**Hand-over after the visit to the hotel group**

They run isolation floors and ordinary room service, and want a self-driving delivery robot with four open trays. Staff load it, pick the rooms and send it off; guests help themselves. The group owns the machines and pays for every repair, so its own technicians must be able to change the battery, the wheels and the drives with hand tools.

- Volume: 2,000 a year. Factory cost: about 2,500 euros.
- Load: 10 kg a tray, 40 kg in all. Each tray needs at least 400 x 350 mm of flat surface and 130 mm of clear height, and must lie between 300 and 1,000 mm above the floor.
- Size: at most 560 x 560 mm on the floor and 1,350 mm high. It must turn on the spot inside an 800 mm circle, because some corridors are dead ends.
- Mass: at most 60 kg empty; two people lift it into a van.
- Travel: 0.8 m/s on carpet and tile, over 8 mm door sills, and up and down 1:12 ramps fully loaded.
- Duty: 10 hours on a charge.
- Safety: it must see people and furniture and go round them. A touch low on its front must stop it, and so must a member of staff standing beside it.
- Hygiene: wiped with alcohol disinfectant several times a day. A spilled bowl of soup must not reach the electrics.
- Charging: our present 54.6 V charger, with its 16 mm three-pin round plug, and our floor dock, whose two contacts are 48 mm apart and press upward.

We assemble in house, with our own sheet-metal and machine shops. Nearby suppliers cast, forge, mould plastics and rubber, thermoform, extrude, weld, plate, paint and populate circuit boards.

**Design reasoning**

**What the corridor and the ramp ask for**

I take 50 kg empty and 90 kg laden. On a 1:12 ramp the weight pulls back with 90 × 9.81 × 0.083 = 73 N. Rolling resistance at 2% adds 18 N, so the wheels must push 91 N. Braking at 0.4 m/s² down that ramp acts on the load like 0.4 + 0.8 = 1.2 m/s² on the level. Ten hours at an average of 50 W, 36 for the electronics by their data sheets and 18 × 0.8 = 14 for rolling, takes 500 Wh before losses.

**Decisions**

1. **Drive wheels in the middle.** Two driven wheels stand on the centre line, with a castor near each corner. With the axle 150 mm further back, the front corners would sweep a circle of about 960 mm, even well rounded, against the 800 allowed. From the middle, even a square-cornered body of this size sweeps only 2 × √(253² + 300²) = 785 mm.

2. **Hub motors without gears.** Each wheel needs 91 × 0.0825 / 2 = 3.8 N m. A bought 6.5 inch hub motor gives 5 N m rated and 15 peak, and turns at 93 rpm for 0.8 m/s. Geared motors would add reducers, couplings and wheel bearings to the cost and to the repair list.

3. **Rockers keep the tyres down.** On a rigid frame, an 8 mm sill under the front castors lifts the axle line by about 4 mm, and the drive is lost. So each motor shares an aluminium carrier with a front castor.
   - The carrier rocks on a 12 mm pin 112 mm ahead of the axle, from −4 to +5 degrees, which is room for a 10 mm sill.
   - The two tyres bear about 200 N empty and 265 N laden, so grip grows with payload. Climbing needs a friction of 91 / 265 = 0.34.
   - Standing laden, the pin carries under 300 N on two PTFE-lined bushes. The wheel is 70 mm outboard of their middle, so the outer one sees about 2 MPa, of the 100 and more that such bushes bear.
   - Rubber buffers end the travel, and an oil damper on each carrier slows nodding.

4. **A two-deck base.** The bottom plate is 4 mm steel, which keeps weight low and takes M4 threads directly. The upper plate is 4 mm aluminium, a third of the mass of steel. They stand 144 mm apart on the pivot yokes and four posts. All of these stay behind the front slot, so nothing blocks the scanner.

5. **Two side pillars.** A single rear column would close one end and hold every tray by its edge. Pillars at the sides leave front and back open.
   - Each pillar is two 30 × 20 aluminium profiles, leaning back 12 degrees, with one 7 mm wall for threads.
   - A sideways push at the top tips the laden robot at 883 × 0.205 / 1.2 = 151 N at most. That puts about 140 N m into the four profiles just above their feet, or 23 MPa at the dowel holes, against a yield of 170. Each foot's bend sees more: 151 × 1.02 / 2 = 77 N m on 250 × 4 mm of steel, or 116 MPa of its 235.
   - Two dowels per profile set its lean within about 2 mm at the top.

6. **One tray for every level.** Trays are 4 mm aluminium with a silicone mat. Because the pillars lean, the brackets step back 37 mm a level. Each tray carries the screw holes for all four levels, so there is one spare part. Tray tops lie at 350, 525, 700 and 875 mm.

7. **Moulded covers.** At 2,000 sets a year, moulds for 3 mm PC-ABS serve the cost aim. Thermoformed skins would need trimming and bonded-in fixings on every cover. The deck under the trays is dished and split in two, with squeezed foam in the joint against spills.

8. **Seeing and touching.**
   - A lidar looks out of the slot about 150 mm up, over more than 180 degrees. Two depth cameras behind red windows look ahead, tilted upward, for what lies outside its plane.
   - A camera in the head reads the ceiling, since long corridors look alike to a lidar.
   - A rubber switch edge with a soft foam core, 23 to 46 mm above the floor, leads the deck by 53 mm. It switches within 3 mm and gives 35 more. With a lead of only 9 mm, 6 would be left, which take up a stop from √(2 × 0.4 × 0.006) = 0.07 m/s, a crawl. This edge takes one up from 0.15 m/s, in 0.15² / (2 × 0.4) = 0.028 m, with 7 mm over for the delay. At the foot of a ramp it still clears the floor by 23 − 147 / 12 = 11 mm.
   - So from 3 m before anything that the lidar sees in its path, the robot slows to 0.15 m/s. That takes 0.77 m and 1.6 s, in which someone walking up at 1.2 m/s comes 2.0 m nearer. What only the depth cameras see shows up at 1.5 m, which is enough for things that stand still, but not for what comes nearer. That needs cameras that see 0.77 + 2.0 = 2.8 m, still to be found.

9. **A head for staff.** A 7 inch touchscreen lies on the sloping top. The stop button sits at the back, about 1.1 m up. One contact brakes the motors; the other cuts the drive supply 2.5 s later. Stopping from 0.8 m/s takes 0.8 / 0.4 = 2.0 s.

10. **Supply and cables.**
    - A 48 V, 17.5 Ah pack holds 840 Wh, or 16.8 hours at 50 W. Its 65 cells stand 13 by 5 in a case of 250 x 100 mm. A pack of 12 Ah would miss the ten hours once it held less than 500 / 576 = 87% of its charge.
    - Rolling down the ramp returns at most 73 × 0.8 = 58 W, or 65 W at 100 kg, and a stop there peaks at 100 × 1.2 × 0.8 = 96 W. If the pack is full, a 33 ohm resistor can draw 57.7² / 33 = 101 W. One of 50 W for short duty would not bear the whole descent, so this one is rated at 100 W on a heat sink. It is screwed flat to the upper plate, whose 1,860 cm² of aluminium cool it. How warm it gets under the covers, on a long descent with a full pack, is to be tested.
    - Power and the stop loop climb the right pillar, data the left, tied every 115 mm. Motor leads have slack for the rocking.

**How the pieces are made**

- Plates, trays, feet, brackets, cradle: laser-cut, bent where needed, zinc plated or powder coated. The head's crossmember is made the same way and stays bare.
- Uprights, tray brackets, yokes, axle clamps: sawn from extrusions, then drilled in jigs. Yokes are also milled.
- Carriers: milled from flat bar. Posts and pins: turned.
- Covers, slot liner, dock block, flap: injection moulded, with draft, and with screw bosses where screws bite.
- Windows: laser-cut acrylic. Seals: die-cut foam. Mats: moulded silicone. Springs: coiled wire. Buffers: cut from rubber tube. Circuit boards: populated by a supplier.
- Bought: motors, castors, dampers, battery, driver, computers, sensors, screen, switches, bumper.

**Order of assembly**

1. Rear castors, dock block and posts on the bottom plate.
2. Each carrier with yoke, damper, motor and front castor, as one unit; then springs.
3. Battery and lidar; then the upper plate with the slot liner.
4. Driver, boards, computer, depth cameras and base cables.
5. Pillars; then skirt, rear cover, inner covers, deck halves and side covers.
6. Trays from the bottom up, so that a straight driver reaches every screw.
7. The head, its cables and the hood; then calibration and a test of the stop circuit.

For service, castors unscrew from below. The battery straps do too, and the pack then comes out behind the rear cover. The motor clamps are also reached from below, but the motor leads end under the deck, so a motor is a longer job.

**Check against the brief**

- Payload, 4 × 10 kg: to be tested; bushes, profiles and feet are strong enough by the sums above, but the upper plate under the feet is still to be worked out.
- Flat tray surface: met, 454 × 392 mm between the finger notches and side steps.
- Clear height: met, 163 mm under the tips of the tray screws, and 153 mm at the narrowest place, beside the pillars under the head.
- Tray heights: met, 350 to 875 mm.
- Size: met, 506 wide, 552 deep over bumper and stop button, 1,205 high.
- Turning circle: met, under 790 mm.
- Mass: met, 51 kg; ballast and wheel brakes may add 9 kg at most.
- Speed and laden ramp: met on torque on tile, 3.8 of 5 N m, or 4.2 at 100 kg with those 9 kg more; grip to be tested, up to a friction of 91 × 100 / 90 / 265 = 0.38, since ballast over the rear castors does not load the tyres. Rolling resistance on the group's carpet has to be measured: at 100 kg the rated torque bears (2 × 5 / 0.0825 − 82) / 981 = 4% on the ramp, and more would need stronger motors.
- Sills: to be tested. The travel suffices, but they must be taken rolling. From rest, a 10 mm sill needs a friction of about 0.9. At 0.15 m/s the laden robot has only 90 × 0.15² / 2 = 1.0 J of swing, while lifting the tyres 8 mm takes 265 × 0.008 = 2.1 J and the front castors 320 × 0.008 = 2.6 J, so sills are to be tested at that speed too. If it sticks there, the castors need larger wheels.
- Ten hours: to be tested; 16.8 by calculation with a new pack, and 840 × 0.8 / 50 = 13.4 once it holds only 80% of its charge. Even then 840 × 0.8 / 10 − 50 = 17 W are to spare for losses, carpet and the wheel brakes, which are all still to be worked out.
- Seeing and avoiding: to be tested, once depth cameras that see 2.8 m are found.
- Touch stop: to be tested. The edge switches on low contact and takes up a stop from 0.15 m/s. Someone who steps out close in front may still be met at up to 0.8 m/s, from which the robot needs 0.8² / (2 × 0.4) = 0.8 m to stop, so for them the edge is only a last resort. This hazard stays open: how slowly the robot must pass doors and corners has to be settled before release.
- Staff stop: met on the level; missed on ramps, where the robot may roll on until its drive wheels have spring brakes.
- Soup and disinfectant: to be tested, PC-ABS and acrylic against alcohol above all. Laser-cut acrylic crazes in it at the edges, so the windows must be annealed after cutting or made of another material.
- Repairs with hand tools: battery and castors met; motors to be tried.
- Charger and dock: charger met, with the 16 mm socket; the dock's contacts match at 48 mm apart, but whether they reach 25 mm up, between guides 95 mm apart, has to be measured on it.
- Volume: the processes suit 2,000 a year.
- Cost: not costed; the parts must be priced against the 2,500 euros before moulds are ordered. Gearless motors, moulded covers, sawn profiles and the single tray serve it.

**Weak spots**

- There is no holding brake. Once the stop has cut the supply, the robot may roll on slopes above about 1 degree, so it must not be left stopped on a ramp. Each drive wheel needs a spring brake that holds 100 × 9.81 × 0.083 × 0.0825 / 2 = 3.4 N m without current. Only 14 mm are free between motor and carrier, so its fit has to be checked.
- With 40 kg centred, the rear castors stay down to an estimated 2.5 m/s². With all of it 105 mm forward they lift at 1.3, so a front-heavy robot nods if it brakes downhill at more than 1.3 − 0.8 = 0.5 m/s². The driver's brake input has one setting for every floor, so the stop, and ordinary braking too, are set to 0.4 m/s² everywhere. That leaves little to spare on an estimate, so it is to be tested.
- A push of about 42 N on the empty robot's head also lifts them. Ballast low at the back must raise that. The rear castors bear 150 N now, so even the whole 9 kg over them gives only about 42 × (150 + 88) / 150 = 67 N; whether that is enough has to be checked.
- Braking down a ramp needs a friction of about 0.5, still to be tested; at 1.2 m/s² it would need 0.8.

**Not yet safe on ramps or among guests**

The wheel brakes, the ballast and depth cameras that see 2.8 m are not in the model that follows yet. They hold up its release, and so does the open question of its speed past doors and corners.

design.py (build123d, millimetres) builds the pieces and their assembly, and ends with product, the parts list, where each made piece names the folder of its shop programs. Its other words: bodies: what moves as one, the first standing still; joins: how the copies of a body hold; joints: a tree, each at 0 in the pose drawn; stops: copies that meet at the end of a range; loops: pins that close a linkage; rolls: how it runs on the floor; springs: their two ends; order: each copy with the way it comes from, and how far; show: about six seconds of the product at work; along: threaded on before the wire is fixed; carries: the load of its use; yearly: how many are made in a year; spec: the ratings, loads, sizes and flows of such a product; drives: what moves each axis; tools: tool points with their payload; harnesses: wires and cables with their ends, holds and runs, cut to length; tolerances: datums, sizes and fits that matter, by piece. Part 1 of 4:

FILE: design.py
"""Four-tray indoor delivery robot: two hub motors on rockers, four castors, two leaning pillars and a head. It faces -Y; its left side is +X."""

import functools
import math

from build123d import *


# ---- Covers
WALL, SEAM = 3, 1
DRAFT, RIM_DRAFT, RIB_DRAFT = 1, 3, 0.5
GAP_X = 202  # half the load space between the pillars
SEAM_X = 215  # where black meets white
BLACK_X, WHITE_X = SEAM_X - SEAM / 2, SEAM_X + SEAM / 2
EDGE_R = 5
# A pillar from the side: y, z, corner radius
SIDE_OUTLINE = [(-128, 22, 45), (176, 22, 25), (203, 110, 300), (213, 245, 130), (124, 378, 130), (252, 1118, 35), (39, 1063, 85), (-190, 312, 250), (-164, 115, 300)]
# Arches of the side cover's crown: front y, z; rear y, z; x at the front, the top and the rear
CROWN = [(-175, 5, 205, 5, 221, 239, 224), (-180, 60, 215, 60, 221, 245, 227), (-195, 160, 228, 165, 220, 250, 228), (-205, 250, 222, 275, 220, 250, 226),
         (-205, 310, 175, 380, 219, 247, 220), (-198, 345, 160, 450, 219, 246, 217), (-190, 375, 165, 515, 219, 246, 219), (-165, 460, 178, 590, 219, 247, 219),
         (-88, 710, 212, 780, 219, 249, 219), (-6, 970, 258, 1035, 219, 250, 219), (12, 1025, 265, 1085, 218, 246, 218), (24, 1075, 271, 1130, 212, 226, 212)]
CROWN_ARCHES = 32
# The raised field on a side cover: y, z and corner radius of its crease
FIELD_OUTLINE = [(-90, 418, 15), (92, 472, 90), (197, 1048, 25), (72, 1018, 50)]
FIELD_X, FIELD_BOW_R, FIELD_BEVEL, FIELD_EDGE_R = 253, 600, 55, 8
SIDE_RIB_Z, RIB = (440, 615, 790, 960), 1.4
SIDE_SCREW_HIGH, SIDE_SCREW_LOW = (-167, 298), (-126, 79)  # y, z
WELL_D, WELL_WALL = 8.5, 2.5
BOSS_D, PILOT_D, TAPPING_CLEAR = 7, 2.8, 3.9  # for 3.5 tapping screws
WHEEL_ARCH_X, WHEEL_ARCH_Y = 231, 76
SIDE_PROP = (208.6, 95, 33)  # meets the bottom plate before a knock can press the cover onto the tyre
SPRUE_DRILL, SPRUE_CUT = 5, 0.3  # a sprue is drilled off this deep into the hidden face
SIDE_SPRUE, INNER_SPRUE, REAR_SPRUE = (FIELD_X - WALL, 40, 570), (GAP_X + WALL, 68, 700), (0, 242.3, 72)
COWL_R, COWL_AT = 36, (214, 1062)  # x, z

# ---- Base. Plans: z, half width, front, rear, front and rear corner radius
BOW_R = 1500
SKIRT_PLANS = [(27, 212, 243, 243, 72, 66), (147.5, BLACK_X, 247, 247, 66, 66)]
REAR_PLANS = [SKIRT_PLANS[0], (181.5, BLACK_X, 251, 251, 55, 42)]
DECK_PLANS = [(182, BLACK_X, 247, 251, 55, 42), (336, 212.5, 245, 249, 53, 40)]
SKIRT_Z, SKIRT_TOP, DECK_Z, DECK_TOP = SKIRT_PLANS[0][0], SKIRT_PLANS[1][0], DECK_PLANS[0][0], DECK_PLANS[1][0]
SKIRT_END_Y, SKIRT_PAD_X = -88, 220
SKIRT_SCREWS = [(18, -222), (-18, -222), (202, -94), (-202, -94)]
# The deck's dish from the middle out: x, z, y of its front and rear lip, then the front and the rear crease
DISH = [(0, 270, -225, 222, (0, -246, 232), (0, 250, 228)), (60, 270, -224, 221, (65, -245, 232), (65, 249, 228)),
        (115, 272, -220, 215, (130, -241, 234), (130, 245, 229)), (150, 278, -213, 205, (172, -235, 241), (180, 238, 233)),
        (176, 290, -204, 189, (197, -218, 262), (207, 214, 250)), (193, 310, -192, 171, (209, -198, 298), (214, 180, 296)),
        (201, 338, -180, 152, (213, -181, 338), (214, 152, 338)), (203, 365, -169, 134, (215, -168, 368), (215, 133, 366))]
DISH_LIP_R = 8
BLEND_W, BLEND_LIFT, BLEND_STEPS = 14, 0.3, 36  # the front crease's blend, to each side of it
DECK_SEAM_Y = -25  # the halves draw off to the front and the rear
DECK_FLANGE_T, DECK_FLANGE_H = 1.8, 11  # under each half along the seam
DECK_SEAL_T, DECK_SEAL_SQUEEZED, DECK_SEAL_W, DECK_SEAL_TOP = 5, 3.4, 7, 310  # closed-cell foam between the flanges keeps spills in the dish
DECK_POST_L = DISH[0][1] - DECK_FLANGE_H - DECK_Z
DECK_RIB_AT, DECK_RIB_L = (70, 244), 32
DECK_OPEN_X, DECK_OPEN_Y = 205.5, (-176, 149)
DECK_TAB_Y, DECK_TAB_W, DECK_TAB_X, DECK_SCREW_X, DECK_SCREW_Y = (-108, 92), 56, 230, 223, (-126, 110)
WINDOW_X, WINDOW_Z, WINDOW_T, WINDOW_LEDGE, WINDOW_DRAFT = 130, 200, 1.5, 2, 7
WINDOW_OUTLINE = [(-32, -10.5, 4), (25, -10.5, 8), (32, 10.5, 4), (-22, 10.5, 10)]
SLOT_Z, SLOT_END_Y = 150, -147
LINER_T, LINER_WALL_Y, LINER_END_Y = SLOT_Z - SKIRT_TOP, -143, -115
LINER_RIB_X, LINER_RIB = (-150, -85, 85, 150), 3
LINER_SCREWS = [(x, -123) for x in (-155, -85, 85, 155)]
STRIP = (360, 8, 3)
BUMPER_Z, BUMPER_H, BUMPER_R, BUMPER_END_Y = 23, 23, 4, -143
# The bumper from above: x, y, corner radius. It switches within 3 and gives 35 more, and leads the deck by 53 and the trays' corners by 50 or more
BUMPER_NOSE, BUMPER_FLANK = (0, -300, BOW_R), [(212, -297, 57), (223, -128)]
BUMPER_LIP_T, BUMPER_LIP_H = 3, 7  # its foot, which runs on up the skirt
BUMPER_LEAD_Z, BUMPER_LEAD_D = 39, 10
REAR_EDGE_Y, REAR_SEAT_Y = (166, 200), 228
PANEL_Z, PANEL_Y, PANEL_W, PANEL_H, PANEL_R, PANEL_T, PANEL_PITCH = 118, 226, 76, 38, 10, 2, 34
FLAP_Y, FLAP_T, FLAP_LAP, FLAP_GRIP, FLAP_TIGHT = 246, 2, 3, 5, 0.6

# ---- Frame
PLATE_Z, PLATE_T, UPPER_Z = 30, 4, 178
FLOOR_Z, SHELF_Z = PLATE_Z + PLATE_T, UPPER_Z + PLATE_T  # top faces of the two plates
PLATE_INSET, UPPER_INSET = 4, 8
CLEAR = {3: 3.4, 4: 4.5, 5: 5.5, 6: 6.6}  # ISO 273 medium
POST_D, POST_L, POST_AT = 16, UPPER_Z - FLOOR_Z, (140, 78)
BLIND_THREAD, BLIND_DRILL = 16, 20  # depths of a blind M6
LEAD_IN = 0.5
LEAN, UPRIGHT_AT, UPRIGHT_PITCH = 12, (8, 420), 90  # the middle of a pair passes through this y, z
UPRIGHT_X, UPRIGHT_W, UPRIGHT_D, UPRIGHT_Z = 212, 30, 20, (188, 1048)
UPRIGHT_WALL, UPRIGHT_LAND = 3.5, 7
FOOT_OUTLINE = [(-125, 170), (125, 170), (125, 300, 10), (120, 312), (120, 345), (64, 345), (64, 280, 12), (-80, 280, 12), (-80, 345),
                (-136, 345), (-136, 312), (-174, 308, 6), (-174, 288, 6), (-125, 225, 20)]
FOOT_TOE_X, FOOT_BOLT_X, FOOT_BOLT_Y, FOOT_PIN_Y, FOOT_SCREW_Z = 168, 181, (-110, -45, 45, 110), (-78, 78), (212, 259)
UPRIGHT_PIN_Z = (200, 271)
PIN_D, PIN_L, PIN_PRESS, PIN_SLIP, PIN_PLAY, PIN_POSITION = 6, 10, 0.02, 0.05, 0.3, 0.06
NECK_T, NECK_TOE_X, NECK_BOLT_X, NECK_BOLT_PITCH, NECK_W, NECK_GAP, NECK_SCREW_Z = 4, 180, 189, 62, 84, 40, (1035, 1000)
RAIL_L, RAIL_LEG, RAIL_PITCH, RAIL_HOLE = 96, 24, 70, 16
BRACKET_T = 2
GROMMETS = [(73, -86), (-73, -86), (100, 175)]
PILLAR_HOLE_Z = 232

# ---- Running gear
TRACK, TYRE_D, TYRE_W, RIM_D, TREAD_BLOCKS = 410, 165, 45, 124, 24  # 6.5 inch hub motor
AXLE_Z, AXLE_D, AXLE_FLATS, AXLE_END_X = TYRE_D / 2, 17, 14, 123
MOTOR_SLOTS, MOTOR_POLES, STACK_D, STACK_L = 27, 30, 105, 24
HUB_BEARING, HUB_BEARING_Z = (17, 35, 10), (-26, 14)  # 6003-2RS
# Each carrier rocks on a pivot between its front castor and its drive wheel, so the tyres' grip grows with the payload.
# Front castors, tyres and rear castors bear 145, 200 and 150 N empty, and 320, 265 and 300 N with 40 kg.
# The pivots are the body's front support. All six wheels stay down to 3.4 m/s2 empty, to 2.5 with 40 kg, and to 1.3 with all of it 105 forward;
# the driver's ramps and its brake input are set to 0.4 m/s2. A damper on each carrier slows what a shove or a sill starts.
CARRIER_X, CARRIER_W, CARRIER_Z, CARRIER_H, CARRIER_ENDS, CARRIER_STEPS = 135, 60, 80, 30, (-205, 62), (-138, 26)
ROCK = (-4, 5)  # degrees: the castor, then the drive wheel, stands on a 10 mm sill
PIVOT_Y, PIVOT_Z, PIVOT_D, PIVOT_PLAY = -112, CARRIER_Z + CARRIER_H / 2, 12, 0.05
YOKE_W, YOKE_WINDOW, YOKE_END, YOKE_Y, YOKE_LUG = 75, 62.6, 12, (-127, -50), 16  # 0.6 of end play beside the bushes
YOKE_SCREW_Y, YOKE_SCREW_PITCH, YOKE_PIN_PITCH = -80, 40, 38
DAMPER_TOP, DAMPER_FOOT = (-60, 158), (54, 100)  # y, z of its studs in the yoke and the carrier; it stands near the middle of its stroke
DAMPER_TRAVEL, DAMPER_LEAN, DAMPER_TILT, DAMPER_TURN = (-6.9, 5.6), (-5.9, 4.5), (-0.13, 0.21), (-10, 10)  # as far as the buffers and its sockets let it
GUIDE_Y, GUIDE_D, GUIDE_HOLE = 40, 12, 16.5
CLAMP_X, CLAMP_L, CLAMP_W, CLAMP_Z, CLAMP_H, CLAMP_PITCH, CLAMP_CHANNEL = 145, 50, 40, 64, 15, (20, 32), 17.6
AXLE_GROOVE = AXLE_D + 0.05  # its flanks reach past the axle's middle, and set the wheel's toe within 0.1 degrees
BUFFER_D, BUFFER_BORE, BUFFER_L, UPPER_BUFFER_L = 22, 11.6, 44.5, 60
SPRING_D, SPRING_WIRE, SPRING_COILS, SPRING_FREE = 30, 2.5, 8, 87  # 2.4 N/mm, 30 N as fitted; with the wheel down it stands 2 above its post
SPRING_SEAT_D, SPRING_SEAT = 33, 6.5
SPRING_L = UPPER_Z - CARRIER_Z - CARRIER_H + SPRING_SEAT
WHEEL_BAY, CLAMP_HATCH, TYRE_NOTCH = (177, 156), (126, 48), (183, 64)  # from x, length
FRONT_CASTOR_Y, REAR_CASTOR_Y, CASTOR_WELL_R, CASTOR_SWING, HAT_ANGLE = -173, 158, 56, 10, 45
WELL_MOUTH_X, WELL_MOUTH_W = 145, 74  # the front wells open through the plate's edge
HAT_SPAN, HAT_L, HAT_W, HAT_WIDE, HAT_PITCH = 128, 176, 40, 96, (160, 22)

# ---- Trays
TRAY_L, TRAY_W, TRAY_T, TRAY_R, PAD_T = 490, 402, 4, 40, 2
TRAY_FIRST, TRAY_PITCH = 350, 175
TRAY_Z = [TRAY_FIRST + k * TRAY_PITCH for k in range(4)]  # top of each pad
TRAY_NOTCH_W, TRAY_NOTCH_DEEP = 190, 18
PAD_LIP, PAD_PLAY, PAD_OPEN = 2, 0.2, (110, 370)  # between the corner lips, across and along
LEDGE_L, LEDGE_W, LEDGE_H, LEDGE_T, LEDGE_BACK = 166, 25, 24, 5, 3
LEDGE_SCREW_UP, TRAY_SCREW_X = 6, 186
SPACER_D, SPACER_BORE = 10, 5.3
COVER_SCREW_ROWS = [(TRAY_Z[0] + 10, 200), (TRAY_Z[2] - 22, 150), (TRAY_Z[3] - 22, 150)]  # z, pitch: clear of the tray brackets

# ---- Head, in its own frame: XY is the seam between its shells
HEAD_AT, HEAD_TILT = (0, 3, 1068), 19
HEAD_HALF, HEAD_FRONT, HEAD_REAR, HOOD_H = 208, 3, 244, 70
FACE_DRAFT, HOOD_DRAFT, HOOD_BACK_R, HOOD_SIDE_R, FACE_R = 9, 4, 45, 38, 4
CHIN_Z = 1058
CHIN_PROFILE = [(-50, CHIN_Z), (215, CHIN_Z, 60), (266, 1180), (-50, 1180)]  # y, z, radius
CHIN_EDGE_R, CHIN_CORNER_R, CHIN_PAD = 5, 6, 1
FACE_T, FACE_DROP, FACE_CORNER_R = 2, 7, 12  # the window reaches down over the seam
EYE_W, EYE_H, EYE_PITCH, EYE_UP = 68, 27, 137, 33
SCREEN_AT, SCREEN_VIEW, SCREEN_BODY = 123, (155, 87), (165, 100, 10)  # 7 inch
SCREEN_SEAL_T, SCREEN_SEAL_SQUEEZED = 3, 2  # the bosses' height sets this squeeze
SCREEN_RIB, SCREEN_RIB_H, SCREEN_BOSS_PITCH = (174, 109), 9, (84, 56)  # a rib round the screen, with two bosses on each side
SCREEN_RIM, SCREEN_LAP, SCREEN_NOTCH = 6, 10, (60, 8)  # its bracket: outside the screws, under the screen, clear of the ceiling camera
SCREEN_Z = HOOD_H - WALL - SCREEN_SEAL_SQUEEZED - SCREEN_BODY[2]
SKYLIGHT_Y, SKYLIGHT_Z, SKYLIGHT_D, SKYLIGHT_T, SKYLIGHT_HOLE = 178, 1204, 40, 1, 30
HEAD_SCREWS, HEAD_JOINT = [(x, s) for x in (-160, 160) for s in (45, 195)], 54
STOP_AT, STOP_BAY, STOP_BAY_R, STOP_HOLE = (223, -30), 72, 20, 16.2  # the mushroom stands 6 proud of the shell, for a palm
CROSS_T, CROSS_HALF, CROSS_NOSE, CROSS_REAR, CROSS_LIP = 3, 198, 142, 182, 18
CHIN_SCREWS = [(x, y) for x in (-135, 135) for y in (95, 165)]
SPEAKER_AT = (105, 58)
MAST_Y, MAST_TOP, MAST_W = 152, 1172, 40

# ---- Electrics
BATTERY, CRADLE_T, FOAM_T, FOAM_SQUEEZED = (100, 250, 72), 1.5, 3, 2.1
STRAP_W, STRAP_PITCH, STRAP_SCREW_X, STRAP_TOE_X = 25, 120, 64, 72
BATTERY_Z = FLOOR_Z + CRADLE_T + FOAM_SQUEEZED
LIDAR_Y, LIDAR_Z, LIDAR_BASE, LIDAR_D, LIDAR_TOP, LIDAR_PITCH = -195, 96, (60, 60, 50), 56, 175, 44
SEAT_W, SEAT_L, SEAT_PITCH = 70, 106, (92, 40)
DEPTH_CAMERA, DEPTH_LENS, DEPTH_BACK, DEPTH_TILT, DEPTH_PITCH = (60, 17, 14), (8, 3), 14.5, 15, 36
DOCK_Y, DOCK_BLOCK, DOCK_CONTACT, DOCK_PITCH, DOCK_SCREW_PITCH, DOCK_POCKET = 180, (116, 40, 4), (36, 30, 2), 48, 102, 1
DOCK_GUIDE, DOCK_GUIDE_H, DOCK_RAMP = [(48, 1), (50.5, 0), (56, 15, 1), (53.5, 16, 1)], 11, 2
RESISTOR, RESISTOR_AT, RESISTOR_PITCH = (65, 29, 25), (-162, 152), (35, 37)
DRIVER, DRIVER_Y, DRIVER_PITCH = (150, 97, 31), 48, (142, 60)
COMPUTER, COMPUTER_Y, COMPUTER_PITCH = (120, 90, 38), -165, (80, 102)
BOARD_T, BOARD_R, BOARD_HOLE, BOARD_MARGIN = 1.6, 2, 3.2, 5
POWER_BOARD, POWER_AT = (150, 80), (-20, 178)
CONTROL_BOARD, CONTROL_AT = (56, 90), (112, 70)
FACE_BOARD, FACE_BOARD_BACK = (232, 44), 7
TABLET, TABLET_Y = (120, 80), 92
SKY_CAMERA, SKY_PITCH = (36, 36, 14), 26
MOUNT = (19, 19, 6)
# Tie mounts: x, y, the face that they stick to, turn
TIE_MOUNTS = {"Left motor": (60, -50, "shelf", 30), "Right motor": (-60, -50, "shelf", -30),
              "loom 1": (-115, 115, "shelf", 0), "loom 2": (-122, 20, "shelf", 0), "loom 3": (-138, -100, "shelf", 0), "data": (135, -100, "shelf", 0),
              "link": (55, 126, "shelf", 90), "serial": (10, -65, "shelf", 0), "light": (118, -25, "shelf", 0), "bumper": (96, -25, "shelf", 0),
              "battery": (34, 152, "under", 90), "panel": (52, 182, "under", 90), "scanner": (-30, -88, "under", 90), "liner": (34, -92, "under", 90), "slot": (56, -127, "slot", 0),
              "dock": (44, 148, "floor", 90), "nose": (58, -222, "slot", 90), "Left head": (128, 128, "head", 90), "Right head": (-128, 128, "head", 90)}
PILLAR_TIE_Z, SKIRT_TIE_UP = range(290, 990, 115), 78
NUT_H, RING_T = 3.2, 0.8

# ---- Load
MEAL_BOX, MEAL_AT = (170, 115, 50), (-35, -105)

# ---- Bought units, to their data sheets
CASTOR_D = 65  # wheel diameter
CASTOR_W = 20  # tread width
CASTOR_H = 90  # total height, floor to plate top
CASTOR_PL = 60  # plate length
CASTOR_PW = 60  # plate width
CASTOR_PT = 2  # plate thickness
CASTOR_HX = 48  # bolt holes apart, along the plate's length
CASTOR_HY = 48  # bolt holes apart, along its width
CASTOR_HOLE = 6.2  # bolt hole
CASTOR_OFF = 20  # axle behind the swivel axis
CASTOR_HUB = 22  # hub length, between the fork's legs
CASTOR_AXLE = 6  # axle bolt
CASTOR_T = 2  # fork sheet thickness
CASTOR_RACE = 40  # diameter of the swivel bearing
CASTOR_RH = 8  # height of the swivel bearing
DAMPER_ROD = 6  # rod diameter
DAMPER_ROD_L = 65  # rod length
DAMPER_TUBE = 15  # tube diameter
DAMPER_BODY = 70  # tube length
DAMPER_BALL = 8  # ball diameter
DAMPER_NECK = 4.4  # neck under the ball
DAMPER_RISE = 9  # ball's middle above the stud's seat
DAMPER_HEAD = 13  # socket's outer diameter
DAMPER_SHANK = 8  # socket's shank diameter
DAMPER_END = 16  # ball's middle to the shank's end
DAMPER_TH = 6  # stud's thread
DAMPER_TL = 10  # length of the stud's thread
DAMPER_HEX = 8  # across the stud's flats
BUSH_BORE = 12  # shaft diameter
BUSH_OD = 14  # housing bore
BUSH_PRESS = 0.05  # oversize outside, ISO 3547
BUSH_L = 12  # length in all, flange included
BUSH_FLANGE = 20  # flange diameter
BUSH_T = 1  # flange thickness
BUSH_CH = 0.8  # length of the lead-in outside
GROMMET_HOLE = 40  # hole in the panel
GROMMET_BORE = 34  # bore, for the cable
GROMMET_OD = 45  # head diameter
GROMMET_F = 2.2  # head thickness
GROMMET_L = 9  # length under the head
GROMMET_BARB = 0.5  # how far the fingers catch behind the panel
SWITCH_L = 21  # rim length, in front of the panel
SWITCH_W = 15  # rim width
SWITCH_RIM = 2  # rim thickness
SWITCH_CUT_L = 19.2  # cut-out length
SWITCH_CUT_W = 13  # cut-out width
SWITCH_PANEL_MIN = 0.8  # thinnest panel
SWITCH_PANEL_MAX = 2.5  # thickest panel
SWITCH_DEPTH = 12.5  # body depth behind the panel's front, without the tabs
SWITCH_TILT = 10  # tilt of the rocker to either side
SWITCH_TAB_W = 4.8  # width of the push-on tabs
SWITCH_TAB_L = 7.5  # length of the tabs
SWITCH_TABS = [[0, 0], [7, 0]]  # tabs' places, x and y
SOCKET_RING = 3  # pins on the circle
SOCKET_PC = 7.6  # pins' circle
SOCKET_PIND = 2  # pin diameter
SOCKET_THREAD = 16  # thread, pitch 1 mm
SOCKET_FRONT = 11.5  # from the panel's back to the front end
SOCKET_FLANGE = 19  # flange diameter
SOCKET_FT = 2.5  # flange thickness
SOCKET_REAR = 16  # diameter behind the flange
SOCKET_BACK = 7.5  # from the panel's back to the insert's end
SOCKET_CUP = 4.5  # length of the solder cups
SOCKET_L = 23.5  # length overall
SOCKET_INSIDE = 13.2  # bore for the plug
SOCKET_NUT = 18  # nut across flats
SOCKET_NUTT = 2  # nut thickness
STOP_D = 16  # threaded body in the hole
STOP_COLLAR = 20  # collar diameter
STOP_COLLAR_H = 5  # collar height
STOP_HEAD = 30  # mushroom head diameter
STOP_HEAD_H = 14  # head height
STOP_RISE = 27  # head's top above the panel
STOP_TRAVEL = 4  # travel to the latch
STOP_PANEL = 2
STOP_MAX_PANEL = 3.5  # thickest panel
STOP_NUT = 20  # fixing ring diameter
STOP_NUT_H = 4  # fixing ring height
STOP_DEEP = 28  # depth behind the panel's front, without solder tabs
STOP_BLOCK_W = 8.8  # width of one contact block
STOP_BLOCK_L = 17.8  # length of the contact blocks
STOP_BLOCKS = 2  # contact blocks side by side
STOP_TERM_W = 2.8  # solder tab's width
STOP_TERM_T = 0.5  # solder tab's thickness
STOP_TERM_L = 6  # solder tab's length
SPEAKER_W = 40  # frame's width, both ways
SPEAKER_DEEP = 18  # depth behind the flange
SPEAKER_CUT = 37  # cut-out
SPEAKER_PITCH = 33  # between the screw holes, both ways
SPEAKER_HOLE = 3.2  # screw hole
SPEAKER_TRAY = 8  # basket depth
SPEAKER_MAG = 30  # magnet diameter
SPEAKER_MAG_T = 6  # magnet thickness
SPEAKER_MAG_ID = 14  # magnet's hole
SPEAKER_PLATE = 2  # thickness of each steel plate at the magnet
SPEAKER_WASHER = (6, 3.2, 1.2)  # as thick as the gasket
M4_WASHER = (9, 4.3, 0.8)  # ISO 7089
LARGE_WASHER = {4: (12, 4.3, 1), 6: (18, 6.4, 1.6)}  # ISO 7093
STUD_HOLE = 3.96  # M4 clinch stud
CLINCH = {4: (5.4, 7.9, 2), 6: (8.7, 11, 4)}  # clinch nuts: shank, across, high
STANDOFF_D, STANDOFF_L = 4.2, 12  # M3 clinch standoff
HEADS = {"ISO4762": {6: (10, 6, 5)}, "ISO7380": {3: (5.7, 1.65, 2), 4: (7.6, 2.2, 2.5), 5: (9.5, 2.75, 3), 6: (10.5, 3.3, 4)},
         "ISO10642": {4: (8.96, 2.48, 2.5)}, "TAPPING": {3.5: (6.6, 2.9, 2.5)}}  # across, high, key
PLUGS = {"USB-A": (12, 4.5, 12), "USB-C": (8.3, 2.4, 6.5), "RJ45": (11.7, 6.6, 13), "pluggable 5.08 3": (15.3, 15, 8), "pluggable 5.08 2": (10.3, 15, 8),
         "Micro-Fit 2x4": (13, 7, 6), "Micro-Fit 2x1": (7, 4, 6), "JST XH 2": (7.3, 5.7, 5), "JST XH 3": (9.8, 5.7, 5), "JST XH 4": (12.3, 5.7, 5),
         "JST XH 5": (14.8, 5.7, 5), "JST PH 4": (9.8, 4.5, 4.5), "DF13 2x10": (14.2, 4.5, 2.8), "XT60": (15.5, 8.2, 8)}  # wide, high, deep
# Sockets of bought units: plug, mouth, way out, way along the pins
DRIVER_PORTS = {"Left phases": ("pluggable 5.08 3", (53, -48.5, 14), (0, -1, 0), (1, 0, 0)), "Left encoder": ("Micro-Fit 2x4", (32, -48.5, 14), (0, -1, 0), (1, 0, 0)),
                "Right phases": ("pluggable 5.08 3", (-53, -48.5, 14), (0, -1, 0), (1, 0, 0)), "Right encoder": ("Micro-Fit 2x4", (-32, -48.5, 14), (0, -1, 0), (1, 0, 0)),
                "supply": ("pluggable 5.08 2", (-10, 48.5, 14), (0, 1, 0), (1, 0, 0)), "control": ("JST XH 4", (45, 48.5, 14), (0, 1, 0), (1, 0, 0))}
COMPUTER_PORTS = {"net": ("RJ45", (60, 33, 18), (1, 0, 0), (0, 1, 0)), "sky": ("USB-A", (60, 14, 18), (1, 0, 0), (0, 1, 0)), "Left depth": ("USB-A", (60, -6, 18), (1, 0, 0), (0, 1, 0)),
                  "supply": ("Micro-Fit 2x1", (-60, 14, 18), (-1, 0, 0), (0, 1, 0)), "lidar": ("USB-A", (-60, 33, 18), (-1, 0, 0), (0, 1, 0)),
                  "Right depth": ("USB-A", (-60, -6, 18), (-1, 0, 0), (0, 1, 0)), "serial": ("JST XH 3", (10, 45, 22), (0, 1, 0), (1, 0, 0))}
TABLET_PORTS = {"net": ("RJ45", (60, 18, 10), (1, 0, 0), (0, 1, 0)), "supply": ("JST XH 2", (-52, 18, 8.6), (0, 0, 1), (0, 1, 0)), "face": ("JST XH 5", (-22, -20, 8.6), (0, 0, 1), (1, 0, 0)),
                "sound": ("JST PH 4", (15, -33, 7.6), (0, 0, 1), (1, 0, 0)), "screen": ("DF13 2x10", (0, 30, 6.6), (0, 0, 1), (1, 0, 0))}
SCREEN_PORTS = {"video": ("DF13 2x10", (0, -32, 0), (0, 0, -1), (1, 0, 0))}
LIDAR_PORTS = {"usb": ("USB-C", (0, 30, 36), (0, 1, 0), (1, 0, 0))}
DEPTH_PORTS = {"usb": ("USB-C", (0, 0, 0), (0, 0, -1), (1, 0, 0))}
BATTERY_PORTS = {"power": ("XT60", (-6, BATTERY[1] / 2, 40), (0, 1, 0), (1, 0, 0))}
SKY_PORTS = {"usb": ("USB-C", (18, 0, 6), (1, 0, 0), (0, 1, 0))}

SIDES = (1, -1)  # left, right
CORNERS = [(sx, sy) for sy in (-1, 1) for sx in SIDES]
ON_FLOOR = (Align.CENTER, Align.CENTER, Align.MIN)
HANGING = (Align.CENTER, Align.CENTER, Align.MAX)
UP, DOWN, FRONT, BACK = (0, 0, 1), (0, 0, -1), (0, -1, 0), (0, 1, 0)


def tan(degrees):
    return math.tan(math.radians(degrees))


def cos(degrees):
    return math.cos(math.radians(degrees))


def pillar_y(z):
    """The middle between a pillar's two uprights at that height."""
    return UPRIGHT_AT[0] + (z - UPRIGHT_AT[1]) * tan(LEAN)


def upright_spots(heights, pitch=UPRIGHT_PITCH):
    return [(pillar_y(z) + way * pitch / 2, z) for z in heights for way in (-1, 1)]


def grid(pitch_x, pitch_y, x=0, y=0):
    return list(dict.fromkeys((x + sx * pitch_x / 2, y + sy * pitch_y / 2) for sx, sy in CORNERS))


def board_holes(size):
    """One at each corner; a long board has a pair in the middle too."""
    pitch_x, pitch_y = (side - 2 * BOARD_MARGIN for side in size)
    return grid(pitch_x, pitch_y) + (grid(0, pitch_y) if pitch_x > 150 else [])


def facing(point, way):
    return Plane(point, z_dir=way).location


def spot(place, *point):
    return (place * Pos(*point)).position


def heading(place, *way):
    return spot(place, *way) - place.position


def plan_spots(places, points):
    return [tuple(spot(place, *p))[:2] for place in places for p in points]


HEAD = Pos(HEAD_AT) * Rot(HEAD_TILT, 0, 0)
FACE = Pos(0, HEAD_FRONT, 0) * Rot(90 - FACE_DRAFT, 0, 0)  # the hood's front, in the head's frame
WINDOW_SEATS = [Pos(0, BOW_R - DECK_PLANS[0][2]) * Rot(0, 0, side * math.degrees(math.asin(WINDOW_X / BOW_R))) * Pos(0, WINDOW_T + 0.3 - BOW_R) for side in SIDES]
WINDOW = WINDOW_SEATS[0] * Pos(0, 0, WINDOW_Z) * Rot(90, 0, 0)
REARWARD = Plane((0, 0, 0), (-1, 0, 0), BACK)
NECK_Y = pillar_y(NECK_SCREW_Z[0])
LEDGE_SCREW_Z = [z + LEDGE_SCREW_UP for z in TRAY_Z]
LEDGE_Y = [pillar_y(z) for z in LEDGE_SCREW_Z]
TRAY_SCREW_PITCH = len(TRAY_Z) * TRAY_PITCH * tan(LEAN)
COVER_JOINT_X = UPRIGHT_X + 12
COVER_SCREWS = [at for z, pitch in COVER_SCREW_ROWS for at in upright_spots([z], pitch)]
HATS = [Pos(side * CARRIER_X, REAR_CASTOR_Y, FLOOR_Z) * Rot(0, 0, -side * HAT_ANGLE) for side in SIDES]
DEPTH_BRACKETS = [seat * Pos(0, DEPTH_BACK, SHELF_Z) for seat in WINDOW_SEATS]
DEPTH_SEAT = Rot(-DEPTH_TILT, 0, 0) * Pos(0, 0, 14) * Rot(90, 0, 0)
DEPTH_FEET = grid(DEPTH_PITCH, 0, 0, 20)
FACE_SEAT = HEAD * FACE * Pos(0, EYE_UP, CROSS_T - STANDOFF_L - FACE_BOARD_BACK)
SCREEN_SCREWS = grid(SCREEN_BOSS_PITCH[0], SCREEN_RIB[1]) + grid(SCREEN_RIB[0], SCREEN_BOSS_PITCH[1])
CROSS_Z = CHIN_Z + WALL + CHIN_PAD + CROSS_T  # top face of the crossmember
MAST_FEET = grid(SKY_PITCH, 0, 0, MAST_Y - 12)
POSTS = grid(2 * POST_AT[0], 0, 0, POST_AT[1])
GUIDES = grid(2 * CARRIER_X, 0, 0, GUIDE_Y)
YOKES = [Pos(side * CARRIER_X, 0, FLOOR_Z) for side in SIDES]
YOKE_THREADS, YOKE_PINS = grid(YOKE_SCREW_PITCH, 0, 0, YOKE_SCREW_Y), grid(0, YOKE_PIN_PITCH, 0, YOKE_SCREW_Y)
YOKE_SCREWS, YOKE_DOWELS = plan_spots(YOKES, YOKE_THREADS), plan_spots(YOKES, YOKE_PINS)
DOCK_SCREWS = grid(DOCK_SCREW_PITCH, 0, 0, DOCK_Y)
RAIL_FEET = grid(RAIL_PITCH, 0, 0, REAR_SEAT_Y - RAIL_HOLE)
REAR_SCREWS = [(x, z) for z in (FLOOR_Z + RAIL_HOLE, UPPER_Z - RAIL_HOLE) for x, _ in RAIL_FEET]
STRAP_FEET = grid(2 * STRAP_SCREW_X, STRAP_PITCH)
BOARD_FEET = plan_spots([Pos(POWER_AT)], board_holes(POWER_BOARD)) + plan_spots([Pos(CONTROL_AT)], board_holes(CONTROL_BOARD))
TABLET_FEET = plan_spots([Pos(0, TABLET_Y)], board_holes(TABLET))
RESISTOR_HOLES = grid(*RESISTOR_PITCH)
UNIT_FEET = grid(*DRIVER_PITCH, 0, DRIVER_Y) + grid(*COMPUTER_PITCH, 0, COMPUTER_Y) + plan_spots([Pos(RESISTOR_AT)], RESISTOR_HOLES)
SPEAKERS = grid(2 * SPEAKER_AT[0], 0, 0, SPEAKER_AT[1])
SPEAKER_FEET = [p for at in SPEAKERS for p in grid(SPEAKER_PITCH, SPEAKER_PITCH, *at)]


# ---- Outlines and bodies that pieces are cut from


def rounded(corners, inset=0):
    """A face through corners (u, v, radius), counter-clockwise, drawn in by inset."""
    points, arcs, edges = [Vector(*c[:2]) for c in corners], [], []
    for k, (p, corner) in enumerate(zip(points, corners)):
        a, b = (p - points[k - 1]).normalized(), (points[(k + 1) % len(points)] - p).normalized()
        turn = math.atan2(a.cross(b).Z, a.dot(b))
        p = p + Vector(-a.Y - b.Y, a.X + b.X) * (inset / (1 + a.dot(b)))
        r = max(corner[2] - math.copysign(1, turn) * inset, 0.5) if len(corner) > 2 else 0
        run = r * math.tan(abs(turn) / 2)
        arcs.append((p - a * run, p + (b - a).normalized() * (r / math.cos(turn / 2) - r), p + b * run))
    for k, arc in enumerate(arcs):
        edges.append(Edge.make_line(arcs[k - 1][2], arc[0]))
        if arc[0] != arc[2]:
            edges.append(Edge.make_three_point_arc(*arc))
    return Face(Wire(edges))


def oblong(width, height, radius=0, u=0, v=0):
    return [(u + a * width / 2, v + b * height / 2, radius)[:3 if radius else 2] for a, b in ((-1, -1), (1, -1), (1, 1), (-1, 1))]


def drafted(corners, plane, start, end, inset=0, draft=DRAFT):
    """A prism over the outline that narrows from start to end."""
    rings = [plane.offset(at) * rounded(corners, inset + abs(at - start) * tan(draft)).outer_wire() for at in (start, end)]
    return Solid.make_loft(rings, ruled=True)


def peg(point, way, d, length, draft=DRAFT):
    """A round of diameter d at the point, that widens along the way."""
    return Solid.make_cone(d / 2, d / 2 + length * tan(draft), length, Plane(point, z_dir=way))


def well(point, way, length, bore):
    """A sunk screw seat that bears at the point: its outside, and the hole through it."""
    seat = Vector(point) + Vector(way) * WELL_WALL
    return peg(point, way, WELL_D + 2 * WELL_WALL, length), peg(seat, way, WELL_D, length).fuse(peg(Vector(point) - Vector(way) * 0.5, way, bore, WALL + 1))


def sprue_mark(point, out):
    """What the drill leaves where it takes a sprue off."""
    floor, r = Vector(point) - Vector(out) * SPRUE_CUT, SPRUE_DRILL / 2
    return Solid.make_cylinder(r, 2, Plane(floor, z_dir=out)).fuse(Solid.make_cone(r, 0, r / tan(118 / 2), Plane(floor, z_dir=-Vector(out))))


def folded(path, thickness):
    """The section of a bent sheet: one face follows the path, the metal lies on its left. Inside radii are one thickness."""
    points, near, far = [Vector(*p) for p in path], [], []
    ways = [(q - p).normalized() for p, q in zip(points, points[1:])]
    for p, a, b in zip(points, [ways[0], *ways], [*ways, ways[-1]]):
        q, turn = p + Vector(-a.Y - b.Y, a.X + b.X) * (thickness / (1 + a.dot(b))), a.cross(b).Z
        count = 3 if abs(turn) > 1e-6 else 2
        near.append((p.X, p.Y, thickness * (2 if turn > 0 else 1))[:count])
        far.append((q.X, q.Y, thickness * (1 if turn > 0 else 2))[:count])
    return rounded(near + far[::-1])


def top_hat(length, span, height, thickness):
    """The section of a bridge on two feet; span and height are inside."""
    return folded([(-length / 2, 0), (-span / 2, 0), (-span / 2, height), (span / 2, height), (span / 2, 0), (length / 2, 0)], thickness)


def closed(curve, *points):
    ring = [curve @ 1, *points, curve @ 0]
    return Wire([curve, *(Edge.make_line(p, q) for p, q in zip(ring, ring[1:]))])


def even(rows, count):
    """Rows at even steps, on curves through the given ones that never overshoot."""
    steps = [math.dist(a, b) for a, b in zip(rows, rows[1:])]
    rates = [[(v - u) / h for u, v in zip(a, b)] for a, b, h in zip(rows, rows[1:], steps)]
    slopes = [rates[0], *([2 * p * q / (p + q) if p * q > 0 else 0 for p, q in zip(a, b)] for a, b in zip(rates, rates[1:])), rates[-1]]
    for i in range(count):
        s, k = i * sum(steps) / (count - 1), 0
        while k < len(steps) - 1 and s > steps[k]:
            s, k = s - steps[k], k + 1
        t, h = s / steps[k], steps[k]
        yield [(1 + 2 * t) * (1 - t) ** 2 * a + t * (1 - t) ** 2 * h * p + t * t * (3 - 2 * t) * b + t * t * (t - 1) * h * q
               for a, b, p, q in zip(rows[k], rows[k + 1], slopes[k], slopes[k + 1])]


def plan(z, half, front, rear, front_r, rear_r, inset=0):
    """The base from above: straight sides, bowed ends, round corners."""
    with BuildSketch() as outline:
        Rectangle(2 * (half - inset), 2 * (front + rear))
        for y in (BOW_R - front, rear - BOW_R):
            with Locations((0, y)):
                Circle(BOW_R - inset, mode=Mode.INTERSECT)
        fillet([v for v in outline.vertices() if v.Y < 0], front_r - inset)
        fillet([v for v in outline.vertices() if v.Y > 0], rear_r - inset)
    return outline.sketch.face()


def tub(plans, low, high, inset=0):
    """The base's skin through two plans, from the height low to high."""
    rows = [[a + (b - a) * (z - plans[0][0]) / (plans[1][0] - plans[0][0]) for a, b in zip(*plans)] for z in (low, high)]
    return Solid.make_loft([Pos(0, 0, row[0]) * plan(*row, inset).outer_wire() for row in rows], ruled=True)


def past(inset):
    """How far a shell's room runs on beyond its open side."""
    return 2 if inset else 0


def both_sides(shape):
    return [shape, shape.mirror(Plane.YZ)]


def other_hand(part):
    with BuildPart() as mirrored:
        mirror(part, about=Plane.YZ)
    return mirrored.part


# ---- Pillar covers


def crown(inset):
    arches = []
    for y0, z0, y1, z1, front, top, rear in even(CROWN, CROWN_ARCHES):
        high = top + (2 * top - front - rear) / 6 - inset
        ring = [(0, front - 1.1 * inset), (0.22, high), (0.78, high), (1, rear - 1.1 * inset), (1, GAP_X - 10), (0, GAP_X - 10)]
        points = [Vector(x, y0 + (y1 - y0) * u, z0 + (z1 - z0) * u) for u, x in ring]
        arches.append(closed(Edge.make_bezier(*points[:4]), *points[4:]))
    return Solid.make_loft(arches)


def field(inset):
    """The raised field of a side cover: a flatter bow along the pillar, bevelled all round."""
    deep, axis = 30 - inset, Plane((FIELD_X - FIELD_BOW_R, pillar_y(0), 0), (-1, 0, 0), (0, tan(LEAN), 1))
    with BuildPart() as raised:
        add(drafted(FIELD_OUTLINE, Plane.YZ, FIELD_X - inset - deep, FIELD_X - inset + 1, inset / cos(FIELD_BEVEL) - (deep + inset) * tan(FIELD_BEVEL), FIELD_BEVEL))
        add(Solid.make_cylinder(FIELD_BOW_R - inset, 1300, axis), mode=Mode.INTERSECT)
        fillet(max(raised.faces(), key=lambda f: f.center().X).edges(), FIELD_EDGE_R - inset)
    return raised.part


def side_body(inset=0):
    slot = [(-220, SLOT_Z), (SLOT_END_Y, SLOT_Z, 6), (SLOT_END_Y, DECK_Z - 2, 6), (-220, DECK_Z - 2)]
    with BuildPart() as body:
        add(drafted(SIDE_OUTLINE, Plane.YZ, WHITE_X - past(inset), 260, inset, RIM_DRAFT))
        add(crown(inset), mode=Mode.INTERSECT)
        fillet(max(body.faces(), key=lambda f: f.center().X).edges(), EDGE_R - inset)
        add(field(inset))
        add(drafted(slot, Plane.YZ, 210, 260, -inset, -RIM_DRAFT), mode=Mode.SUBTRACT)  # the end of the lidar slot
    return body.part


def side_wells():
    return [well((UPRIGHT_X, *SIDE_SCREW_HIGH), (1, 0, 0), 35, CLEAR[4]), well((SKIRT_PAD_X, *SIDE_SCREW_LOW), (1, 0, 0), 30, TAPPING_CLEAR)]


def wheel_arch():
    return drafted(oblong(2 * WHEEL_ARCH_Y, 24, 0, 0, SKIRT_Z), Plane.YZ, GAP_X, WHEEL_ARCH_X, 0, 5)


@functools.cache
def make_left_side_cover():
    outsides, holes = zip(*side_wells())
    with BuildPart() as room:
        add(side_body(WALL))
        bosses = [peg((COVER_JOINT_X, y, z), (1, 0, 0), BOSS_D, 30, RIB_DRAFT).cut(peg((COVER_JOINT_X, y, z), (1, 0, 0), PILOT_D, 30, -RIB_DRAFT))
                  for y, z in COVER_SCREWS]
        ribs = [drafted(oblong(500, RIB, 0, 50, z), Plane.YZ, UPRIGHT_X + UPRIGHT_D + 0.2, 260, 0, -RIB_DRAFT) for z in SIDE_RIB_Z]
        add([*outsides, *bosses, *ribs], mode=Mode.SUBTRACT)
    with BuildPart() as cover:
        add(side_body())
        add(room.part, mode=Mode.SUBTRACT)
        add(peg((UPRIGHT_X, *SIDE_SCREW_HIGH), (1, 0, 0), WELL_D + 2 * WELL_WALL - 1, 5))  # this seat reaches past the rim to the pillar foot
        add(peg(SIDE_PROP, (1, 0, 0), WALL, 40, RIB_DRAFT) & crown(WALL / 2))
        add([*holes, wheel_arch(), sprue_mark(SIDE_SPRUE, (-1, 0, 0))], mode=Mode.SUBTRACT)
    return cover.part


def make_right_side_cover():
    return other_hand(make_left_side_cover())


def inner_body(inset=0):
    with BuildPart() as body:
        add(drafted(SIDE_OUTLINE, Plane.YZ, BLACK_X + past(inset), GAP_X + inset, inset, RIM_DRAFT))
        fillet(body.faces().sort_by(Axis.X)[0].edges(), EDGE_R - inset)
        add(cowl(inset))
        add(drafted(oblong(400, 200, 0, NECK_Y, CHIN_Z + 99.6), Plane.YZ, HEAD_HALF + SEAM + inset, 170, -inset, -DRAFT), mode=Mode.SUBTRACT)  # the head sits here
    return body.part


def cowl(inset):
    """The blister under the head that covers the cables."""
    with BuildPart() as blister:
        with Locations(Pos(COWL_AT[0], NECK_Y, COWL_AT[1])):
            Sphere(COWL_R - inset)
        split(bisect_by=Plane.YZ.offset(GAP_X + WALL + 2), keep=Keep.BOTTOM)
    return blister.part


def neck_way():
    """The opening in an inner cover for the head bracket and the cables."""
    with BuildPart() as way:
        add(drafted(oblong(NECK_W + 4, 12, 0, NECK_Y, CHIN_Z - 0.5), Plane.YZ, GAP_X + WALL - 0.5, 220, 0, -RIM_DRAFT))
        add(drafted(oblong(24, 8, 0, NECK_Y, CHIN_Z - 1), Plane.YZ, NECK_TOE_X + 5, 210, 0, -RIM_DRAFT))
    return way.part


def inner_wells():
    return [well((COVER_JOINT_X, y, z), (-1, 0, 0), COVER_JOINT_X - GAP_X - 1, TAPPING_CLEAR) for y, z in COVER_SCREWS]


def spacer_holes():
    return [peg((UPRIGHT_X + 0.5, y, z), (-1, 0, 0), SPACER_D + 0.5, 12) for y, z in upright_spots(LEDGE_SCREW_Z)]


INNER_END = Plane((GAP_X, 0, DECK_TOP + SEAM), z_dir=(tan(DRAFT), 0, 1))


@functools.cache
def make_left_inner_cover():
    outsides, holes = zip(*inner_wells())
    with BuildPart() as cover:
        add(inner_body())
        add(inner_body(WALL), mode=Mode.SUBTRACT)
        split(bisect_by=INNER_END)
        add([*outsides, *(peg((UPRIGHT_X, y, z), (-1, 0, 0), SPACER_D + 4.5, 8) for y, z in upright_spots(LEDGE_SCREW_Z))])
        add([*holes, *spacer_holes(), neck_way(), sprue_mark(INNER_SPRUE, (1, 0, 0))], mode=Mode.SUBTRACT)
    return cover.part


def make_right_inner_cover():
    return other_hand(make_left_inner_cover())


# ---- Base covers


def dish(inset):
    """What is scooped out of the deck: the dish, and the bevels that fall from its lips."""
    rows = [(-x, z, front, rear, (-a[0], *a[1:]), (-b[0], *b[1:])) for x, z, front, rear, a, b in DISH[:0:-1]] + DISH
    run, curves = [0], []
    for a, b in zip(rows, rows[1:]):
        run.append(run[-1] + math.dist(a[:2], b[:2]))
    for end, way in ((0, -1), (1, 1)):
        rim, lips, creases = [Vector(r[0], r[2 + end], r[1]) for r in rows], [], []
        for k, (p, row) in enumerate(zip(rim, rows)):
            along, down = rim[min(k + 1, len(rim) - 1)] - rim[max(k - 1, 0)], Vector(row[4 + end]) - p
            a, b = Vector(along.Z, 0, -along.X).normalized(), down.cross(along).normalized() * way
            lips.append(p + (a + b) * (inset / (1 + a.dot(b))))
            creases.append(lips[-1] + down * 1.5)
        curves += [lips, creases, [Vector(p.X * 1.05, way * 300, p.Z - 5) for p in creases]][::way]
    return Solid.make_loft([closed(Edge.make_spline(c, parameters=run), *(Vector(p.X, p.Y, 420) for p in (c[-1], c[0]))) for c in curves], ruled=True)


def crease_blend(body):
    """What comes off the crease between the deck's front bevel and its wall. The blend runs out toward the pillars."""
    bevel = min((f for f in body.faces() if f.bounding_box().size.X > 2 * GAP_X), key=lambda f: f.center().Y)
    crease = Wire([e for e in bevel.edges() if min((e @ 0).Z, (e @ 1).Z) < DISH[0][1]])
    walls, top, low, sections = body.faces() - [bevel], (crease @ 0).Z, (crease @ 0.5).Z, []
    for p in (crease @ (k / BLEND_STEPS) for k in range(2, BLEND_STEPS - 1)):
        wall, rise = min(walls, key=lambda f: f.distance_to(p)), (p.Z - low) / (top - low)
        a, b, wide = bevel.normal_at(p), wall.normal_at(p), BLEND_W / (1 + 3 * rise)
        start, end = (face.closest_points(p + (n * n.dot(m) - m).normalized() * wide)[0] + n * BLEND_LIFT for face, n, m in ((bevel, a, b), (wall, b, a)))
        sections.append(Pos((a + b) * WALL * rise ** 2) * closed(Edge.make_bezier(start, p, end), 2 * p - (start + end) / 2))
    return Solid.make_loft(sections)


def deck_body(inset=0):
    with BuildPart() as body:
        add(tub(DECK_PLANS, DECK_Z - past(inset), DECK_TOP + past(inset), inset))
        add(dish(inset), mode=Mode.SUBTRACT)
        fillet([e for e in body.edges() if e.length > 300 and abs((e @ 0.5).Z - DISH[0][1]) < 10], DISH_LIP_R - inset)
        add(crease_blend(body.part), mode=Mode.SUBTRACT)
    return body.part


def deck_openings():
    """The deck's sides are open behind the side covers."""
    front, rear = DECK_OPEN_Y
    return both_sides(drafted([(DECK_OPEN_X, front), (250, front), (250, rear), (DECK_OPEN_X, rear)], Plane.XY, DECK_TOP + 1, DECK_Z - 5, 0, -0.7))

def window_cuts():
    """Seat and opening for each sensor window."""
    plane = Plane(WINDOW)
    return both_sides(drafted(WINDOW_OUTLINE, plane, 0, 60, -0.2, -WINDOW_DRAFT).fuse(drafted(WINDOW_OUTLINE, plane, 1, -WALL, WINDOW_LEDGE, WINDOW_DRAFT)))


DECK_SCREWS = [(side * DECK_SCREW_X, y) for side in SIDES for y in DECK_SCREW_Y]


def deck_seam(way):
    return Plane((0, DECK_SEAM_Y + way * SEAM / 4, DISH[0][1] - WALL), z_dir=(0, way, -tan(RIB_DRAFT)))


def along_seam(section):
    """A strip that follows the dish from side to side. Its section: distance from the seam, depth under the dish."""
    line = [(side * x, DECK_SEAM_Y, z) for side, rows in ((-1, DISH[:0:-1]), (1, DISH)) for x, z, *_ in rows]
    path = Edge.make_spline(line)
    under = Vector(BACK).cross(path % 0)
    return Solid.sweep(Face(Wire.make_polygon([path @ 0 + Vector(0, y, 0) + under * depth for y, depth in section])), path)


def deck_flange(way):
    near, far, lean = DECK_SEAL_SQUEEZED / 2, DECK_SEAL_SQUEEZED / 2 + DECK_FLANGE_T, DECK_FLANGE_H * tan(DRAFT) / 2
    return along_seam([(way * y, depth) for y, depth in ((near - lean, WALL / 3), (far + lean, WALL / 3), (far - lean, DECK_FLANGE_H), (near + lean, DECK_FLANGE_H))])


@functools.cache
def whole_deck():
    """Tabs hang it on the pillar feet; ribs in its end walls stand on the upper plate."""
    ribs = [drafted(oblong(RIB, DECK_RIB_L, 0, *at), Plane.XY, DECK_Z, DISH[0][1], 0, -RIB_DRAFT) for at in grid(2 * DECK_RIB_AT[0], 2 * DECK_RIB_AT[1])]
    with BuildPart() as deck:
        add(deck_body())
        add(deck_body(WALL).cut(*ribs, *(deck_flange(way) for way in SIDES)), mode=Mode.SUBTRACT)
        add([*deck_openings(), *window_cuts()], mode=Mode.SUBTRACT)
        for y in DECK_TAB_Y:
            tab = oblong(DECK_TAB_X - GAP_X, DECK_TAB_W, 0, (DECK_TAB_X + GAP_X) / 2, y)
            add(both_sides(drafted(tab, Plane.XY, DECK_TOP, DECK_TOP - WALL)))
        with Locations(*((x, y, DECK_TOP) for x, y in DECK_SCREWS)):
            Hole(CLEAR[4] / 2, WALL)
    return deck.part


def deck_half(way):
    with BuildPart() as half:
        add(whole_deck())
        split(bisect_by=deck_seam(way))
    return half.part


def make_front_deck():
    return deck_half(-1)


def make_rear_deck():
    return deck_half(1)


def make_deck_seal():
    rear = DECK_SEAL_SQUEEZED / 2
    with BuildPart() as seal:
        add(along_seam(oblong(DECK_SEAL_T, DECK_SEAL_W, 0, rear - DECK_SEAL_T / 2, WALL + DECK_SEAL_W / 2)))
        split(bisect_by=Plane.XY.offset(DECK_SEAL_TOP), keep=Keep.BOTTOM)
    return seal.part


def make_sensor_window():
    with BuildPart() as window:
        with BuildSketch():
            add(rounded(WINDOW_OUTLINE))
        extrude(amount=WINDOW_T)
    return window.part


def skirt_body(inset=0):
    return tub(SKIRT_PLANS, SKIRT_Z + inset, SKIRT_TOP + past(inset), inset)


def skirt_opening():
    """The skirt's floor is only a flange under the bottom plate."""
    half = [(40, -213, 10), (65, -235, 10), (205, -229, 66), (205, -106, 4), (195, -99, 4), (195, -60)]
    return drafted(half + [(-x, *rest) for x, *rest in half[::-1]], Plane.XY, SKIRT_Z + WALL + 0.5, SKIRT_Z - 0.5, 0, RIM_DRAFT)


SKIRT_END = Plane((0, SKIRT_END_Y, SKIRT_Z), z_dir=(0, -1, tan(DRAFT)))


def skirt_pilot():
    return peg((SKIRT_PAD_X + 0.5, *SIDE_SCREW_LOW), (-1, 0, 0), PILOT_D, 11.5, -RIB_DRAFT)


def skirt_moulding():
    with BuildPart() as skirt:
        add(skirt_body())
        add(both_sides(peg((SKIRT_PAD_X, *SIDE_SCREW_LOW), (-1, 0, 0), BOSS_D, 9)))  # for the side covers' lower screws
        add([skirt_body(WALL), skirt_opening(), *(peg((x, y, PLATE_Z + 0.5), DOWN, CLEAR[4], WALL + 1) for x, y in SKIRT_SCREWS)], mode=Mode.SUBTRACT)
        add(both_sides(skirt_pilot()), mode=Mode.SUBTRACT)
        split(bisect_by=SKIRT_END)
    return skirt.part


def make_front_skirt():
    with BuildPart() as skirt:
        add(skirt_moulding())
        with Locations(facing((0, -SKIRT_PLANS[0][2], BUMPER_LEAD_Z), FRONT)):
            Hole(BUMPER_LEAD_D / 2, 10)
    return skirt.part


def make_bumper():
    with BuildPart() as bumper:
        with BuildSketch(Plane.XY.offset(BUMPER_Z)):
            add(rounded([BUMPER_NOSE, *BUMPER_FLANK, *((-x, *rest) for x, *rest in BUMPER_FLANK[::-1])]))
        extrude(amount=BUMPER_H)
        fillet(bumper.edges().group_by(Axis.Z)[0] + bumper.edges().group_by(Axis.Z)[-1], BUMPER_R)
        add(tub(SKIRT_PLANS, BUMPER_Z + BUMPER_H / 2, BUMPER_Z + BUMPER_H + BUMPER_LIP_H, -BUMPER_LIP_T))
        fillet(bumper.edges().group_by(Axis.Z)[-1], BUMPER_R / 2)
        add(tub(SKIRT_PLANS, BUMPER_Z - 1, SKIRT_TOP), mode=Mode.SUBTRACT)
        split(bisect_by=Plane((0, BUMPER_END_Y, 0), z_dir=FRONT))
    return bumper.part


def make_slot_liner():
    """The floor and back of the lidar slot: a diffuser, lit from behind."""
    with BuildPart() as liner:
        with BuildSketch(Plane.XY.offset(SKIRT_TOP)):
            add(plan(*SKIRT_PLANS[1], 0.5))
            with Locations((0, LINER_END_Y)):
                Rectangle(500, 500, align=(Align.CENTER, Align.MIN), mode=Mode.SUBTRACT)
            with Locations((0, LIDAR_Y)):
                Circle(LIDAR_D / 2 + 2, mode=Mode.SUBTRACT)
        extrude(amount=LINER_T)
        add(drafted(oblong(2 * BLACK_X - 3, LINER_T, 0, 0, LINER_WALL_Y + LINER_T / 2), Plane.XY, SLOT_Z, UPPER_Z - 0.3))
        add([drafted(oblong(LINER_T, LINER_RIB + 1, 0, x, LINER_WALL_Y - (LINER_RIB - 1) / 2), Plane.XY, SLOT_Z, UPPER_Z - 0.3) for x in LINER_RIB_X])
        for x, y in LINER_SCREWS:
            add(peg((x, y, UPPER_Z), DOWN, BOSS_D, UPPER_Z - SLOT_Z, RIB_DRAFT))
            add([peg((x, y, UPPER_Z), DOWN, PILOT_D, 12, -RIB_DRAFT), peg((x, y, UPPER_Z - 12), DOWN, TAPPING_CLEAR, 20)], mode=Mode.SUBTRACT)
    return liner.part


def rear_body(inset=0):
    with BuildPart() as body:
        add(tub(REAR_PLANS, SKIRT_Z - 2, DECK_Z + 2, inset))
        add(drafted(oblong(600, REAR_PLANS[1][0] - SKIRT_Z, 0, 0, (REAR_PLANS[1][0] + SKIRT_Z) / 2), REARWARD, REAR_EDGE_Y[0] - 5, 260, -0.3, 0.6), mode=Mode.INTERSECT)
        add(drafted(oblong(PANEL_W, PANEL_H, PANEL_R, 0, PANEL_Z), REARWARD, PANEL_Y - inset * PANEL_T / WALL, 260, -inset, -DRAFT), mode=Mode.SUBTRACT)  # recess
        add(drafted(oblong(PANEL_W, PANEL_H, PANEL_R, 0, PANEL_Z), REARWARD, FLAP_Y - FLAP_T - inset, 260, -inset - FLAP_LAP - 0.5, -DRAFT), mode=Mode.SUBTRACT)  # the flap's seat
    return body.part


def rear_wells():
    return [well((x, REAR_SEAT_Y, z), BACK, 30, CLEAR[4]) for x, z in REAR_SCREWS]


REAR_END = Plane((0, REAR_EDGE_Y[0], SKIRT_Z), (1, 0, 0), (0, DECK_Z - SKIRT_Z, REAR_EDGE_Y[0] - REAR_EDGE_Y[1]))


def make_rear_cover():
    outsides, holes = zip(*rear_wells())
    with BuildPart() as cover:
        add(rear_body())
        add(rear_body(WALL).cut(*outsides), mode=Mode.SUBTRACT)
        split(bisect_by=REAR_END)
        add([*holes, sprue_mark(REAR_SPRUE, FRONT)], mode=Mode.SUBTRACT)
        with BuildSketch(REARWARD.offset(PANEL_Y)):
            with Locations((PANEL_PITCH / 2, PANEL_Z)):
                Rectangle(SWITCH_CUT_L, SWITCH_CUT_W)
            with Locations((-PANEL_PITCH / 2, PANEL_Z)):
                Circle(SOCKET_THREAD / 2 + 0.1)  # GX16 panel hole
        extrude(amount=-WALL, mode=Mode.SUBTRACT)
    return cover.part


def make_flap():
    mouth = oblong(PANEL_W, PANEL_H, PANEL_R)
    with BuildPart() as flap:
        with BuildSketch():
            add(rounded(mouth, -FLAP_LAP))
        extrude(amount=FLAP_T)
        add(drafted(mouth, Plane.XY, 0, -FLAP_GRIP, -FLAP_TIGHT))  # a collar, 0.3 tight in the recess
        add(drafted(mouth, Plane.XY, 0, -FLAP_GRIP, FLAP_T - FLAP_TIGHT, -DRAFT), mode=Mode.SUBTRACT)
        add(drafted(oblong(24, 2.5, 1, 0, 4 - PANEL_H / 2), Plane.XY, FLAP_T, FLAP_T + 6))  # pull tab
    return flap.part


# ---- Head


def head_block(inset, height, front_draft, side_draft):
    rings = []
    for h in (-past(inset), abs(height) - inset):
        half, front, rear = HEAD_HALF - inset - h * tan(side_draft), HEAD_FRONT + inset + h * tan(front_draft), HEAD_REAR - inset - h * tan(DRAFT)
        z = h if height > 0 else -h
        rings.append(Wire.make_polygon([(-half, front, z), (half, front, z), (half, rear, z), (-half, rear, z)]))
    return Solid.make_loft(rings, ruled=True)
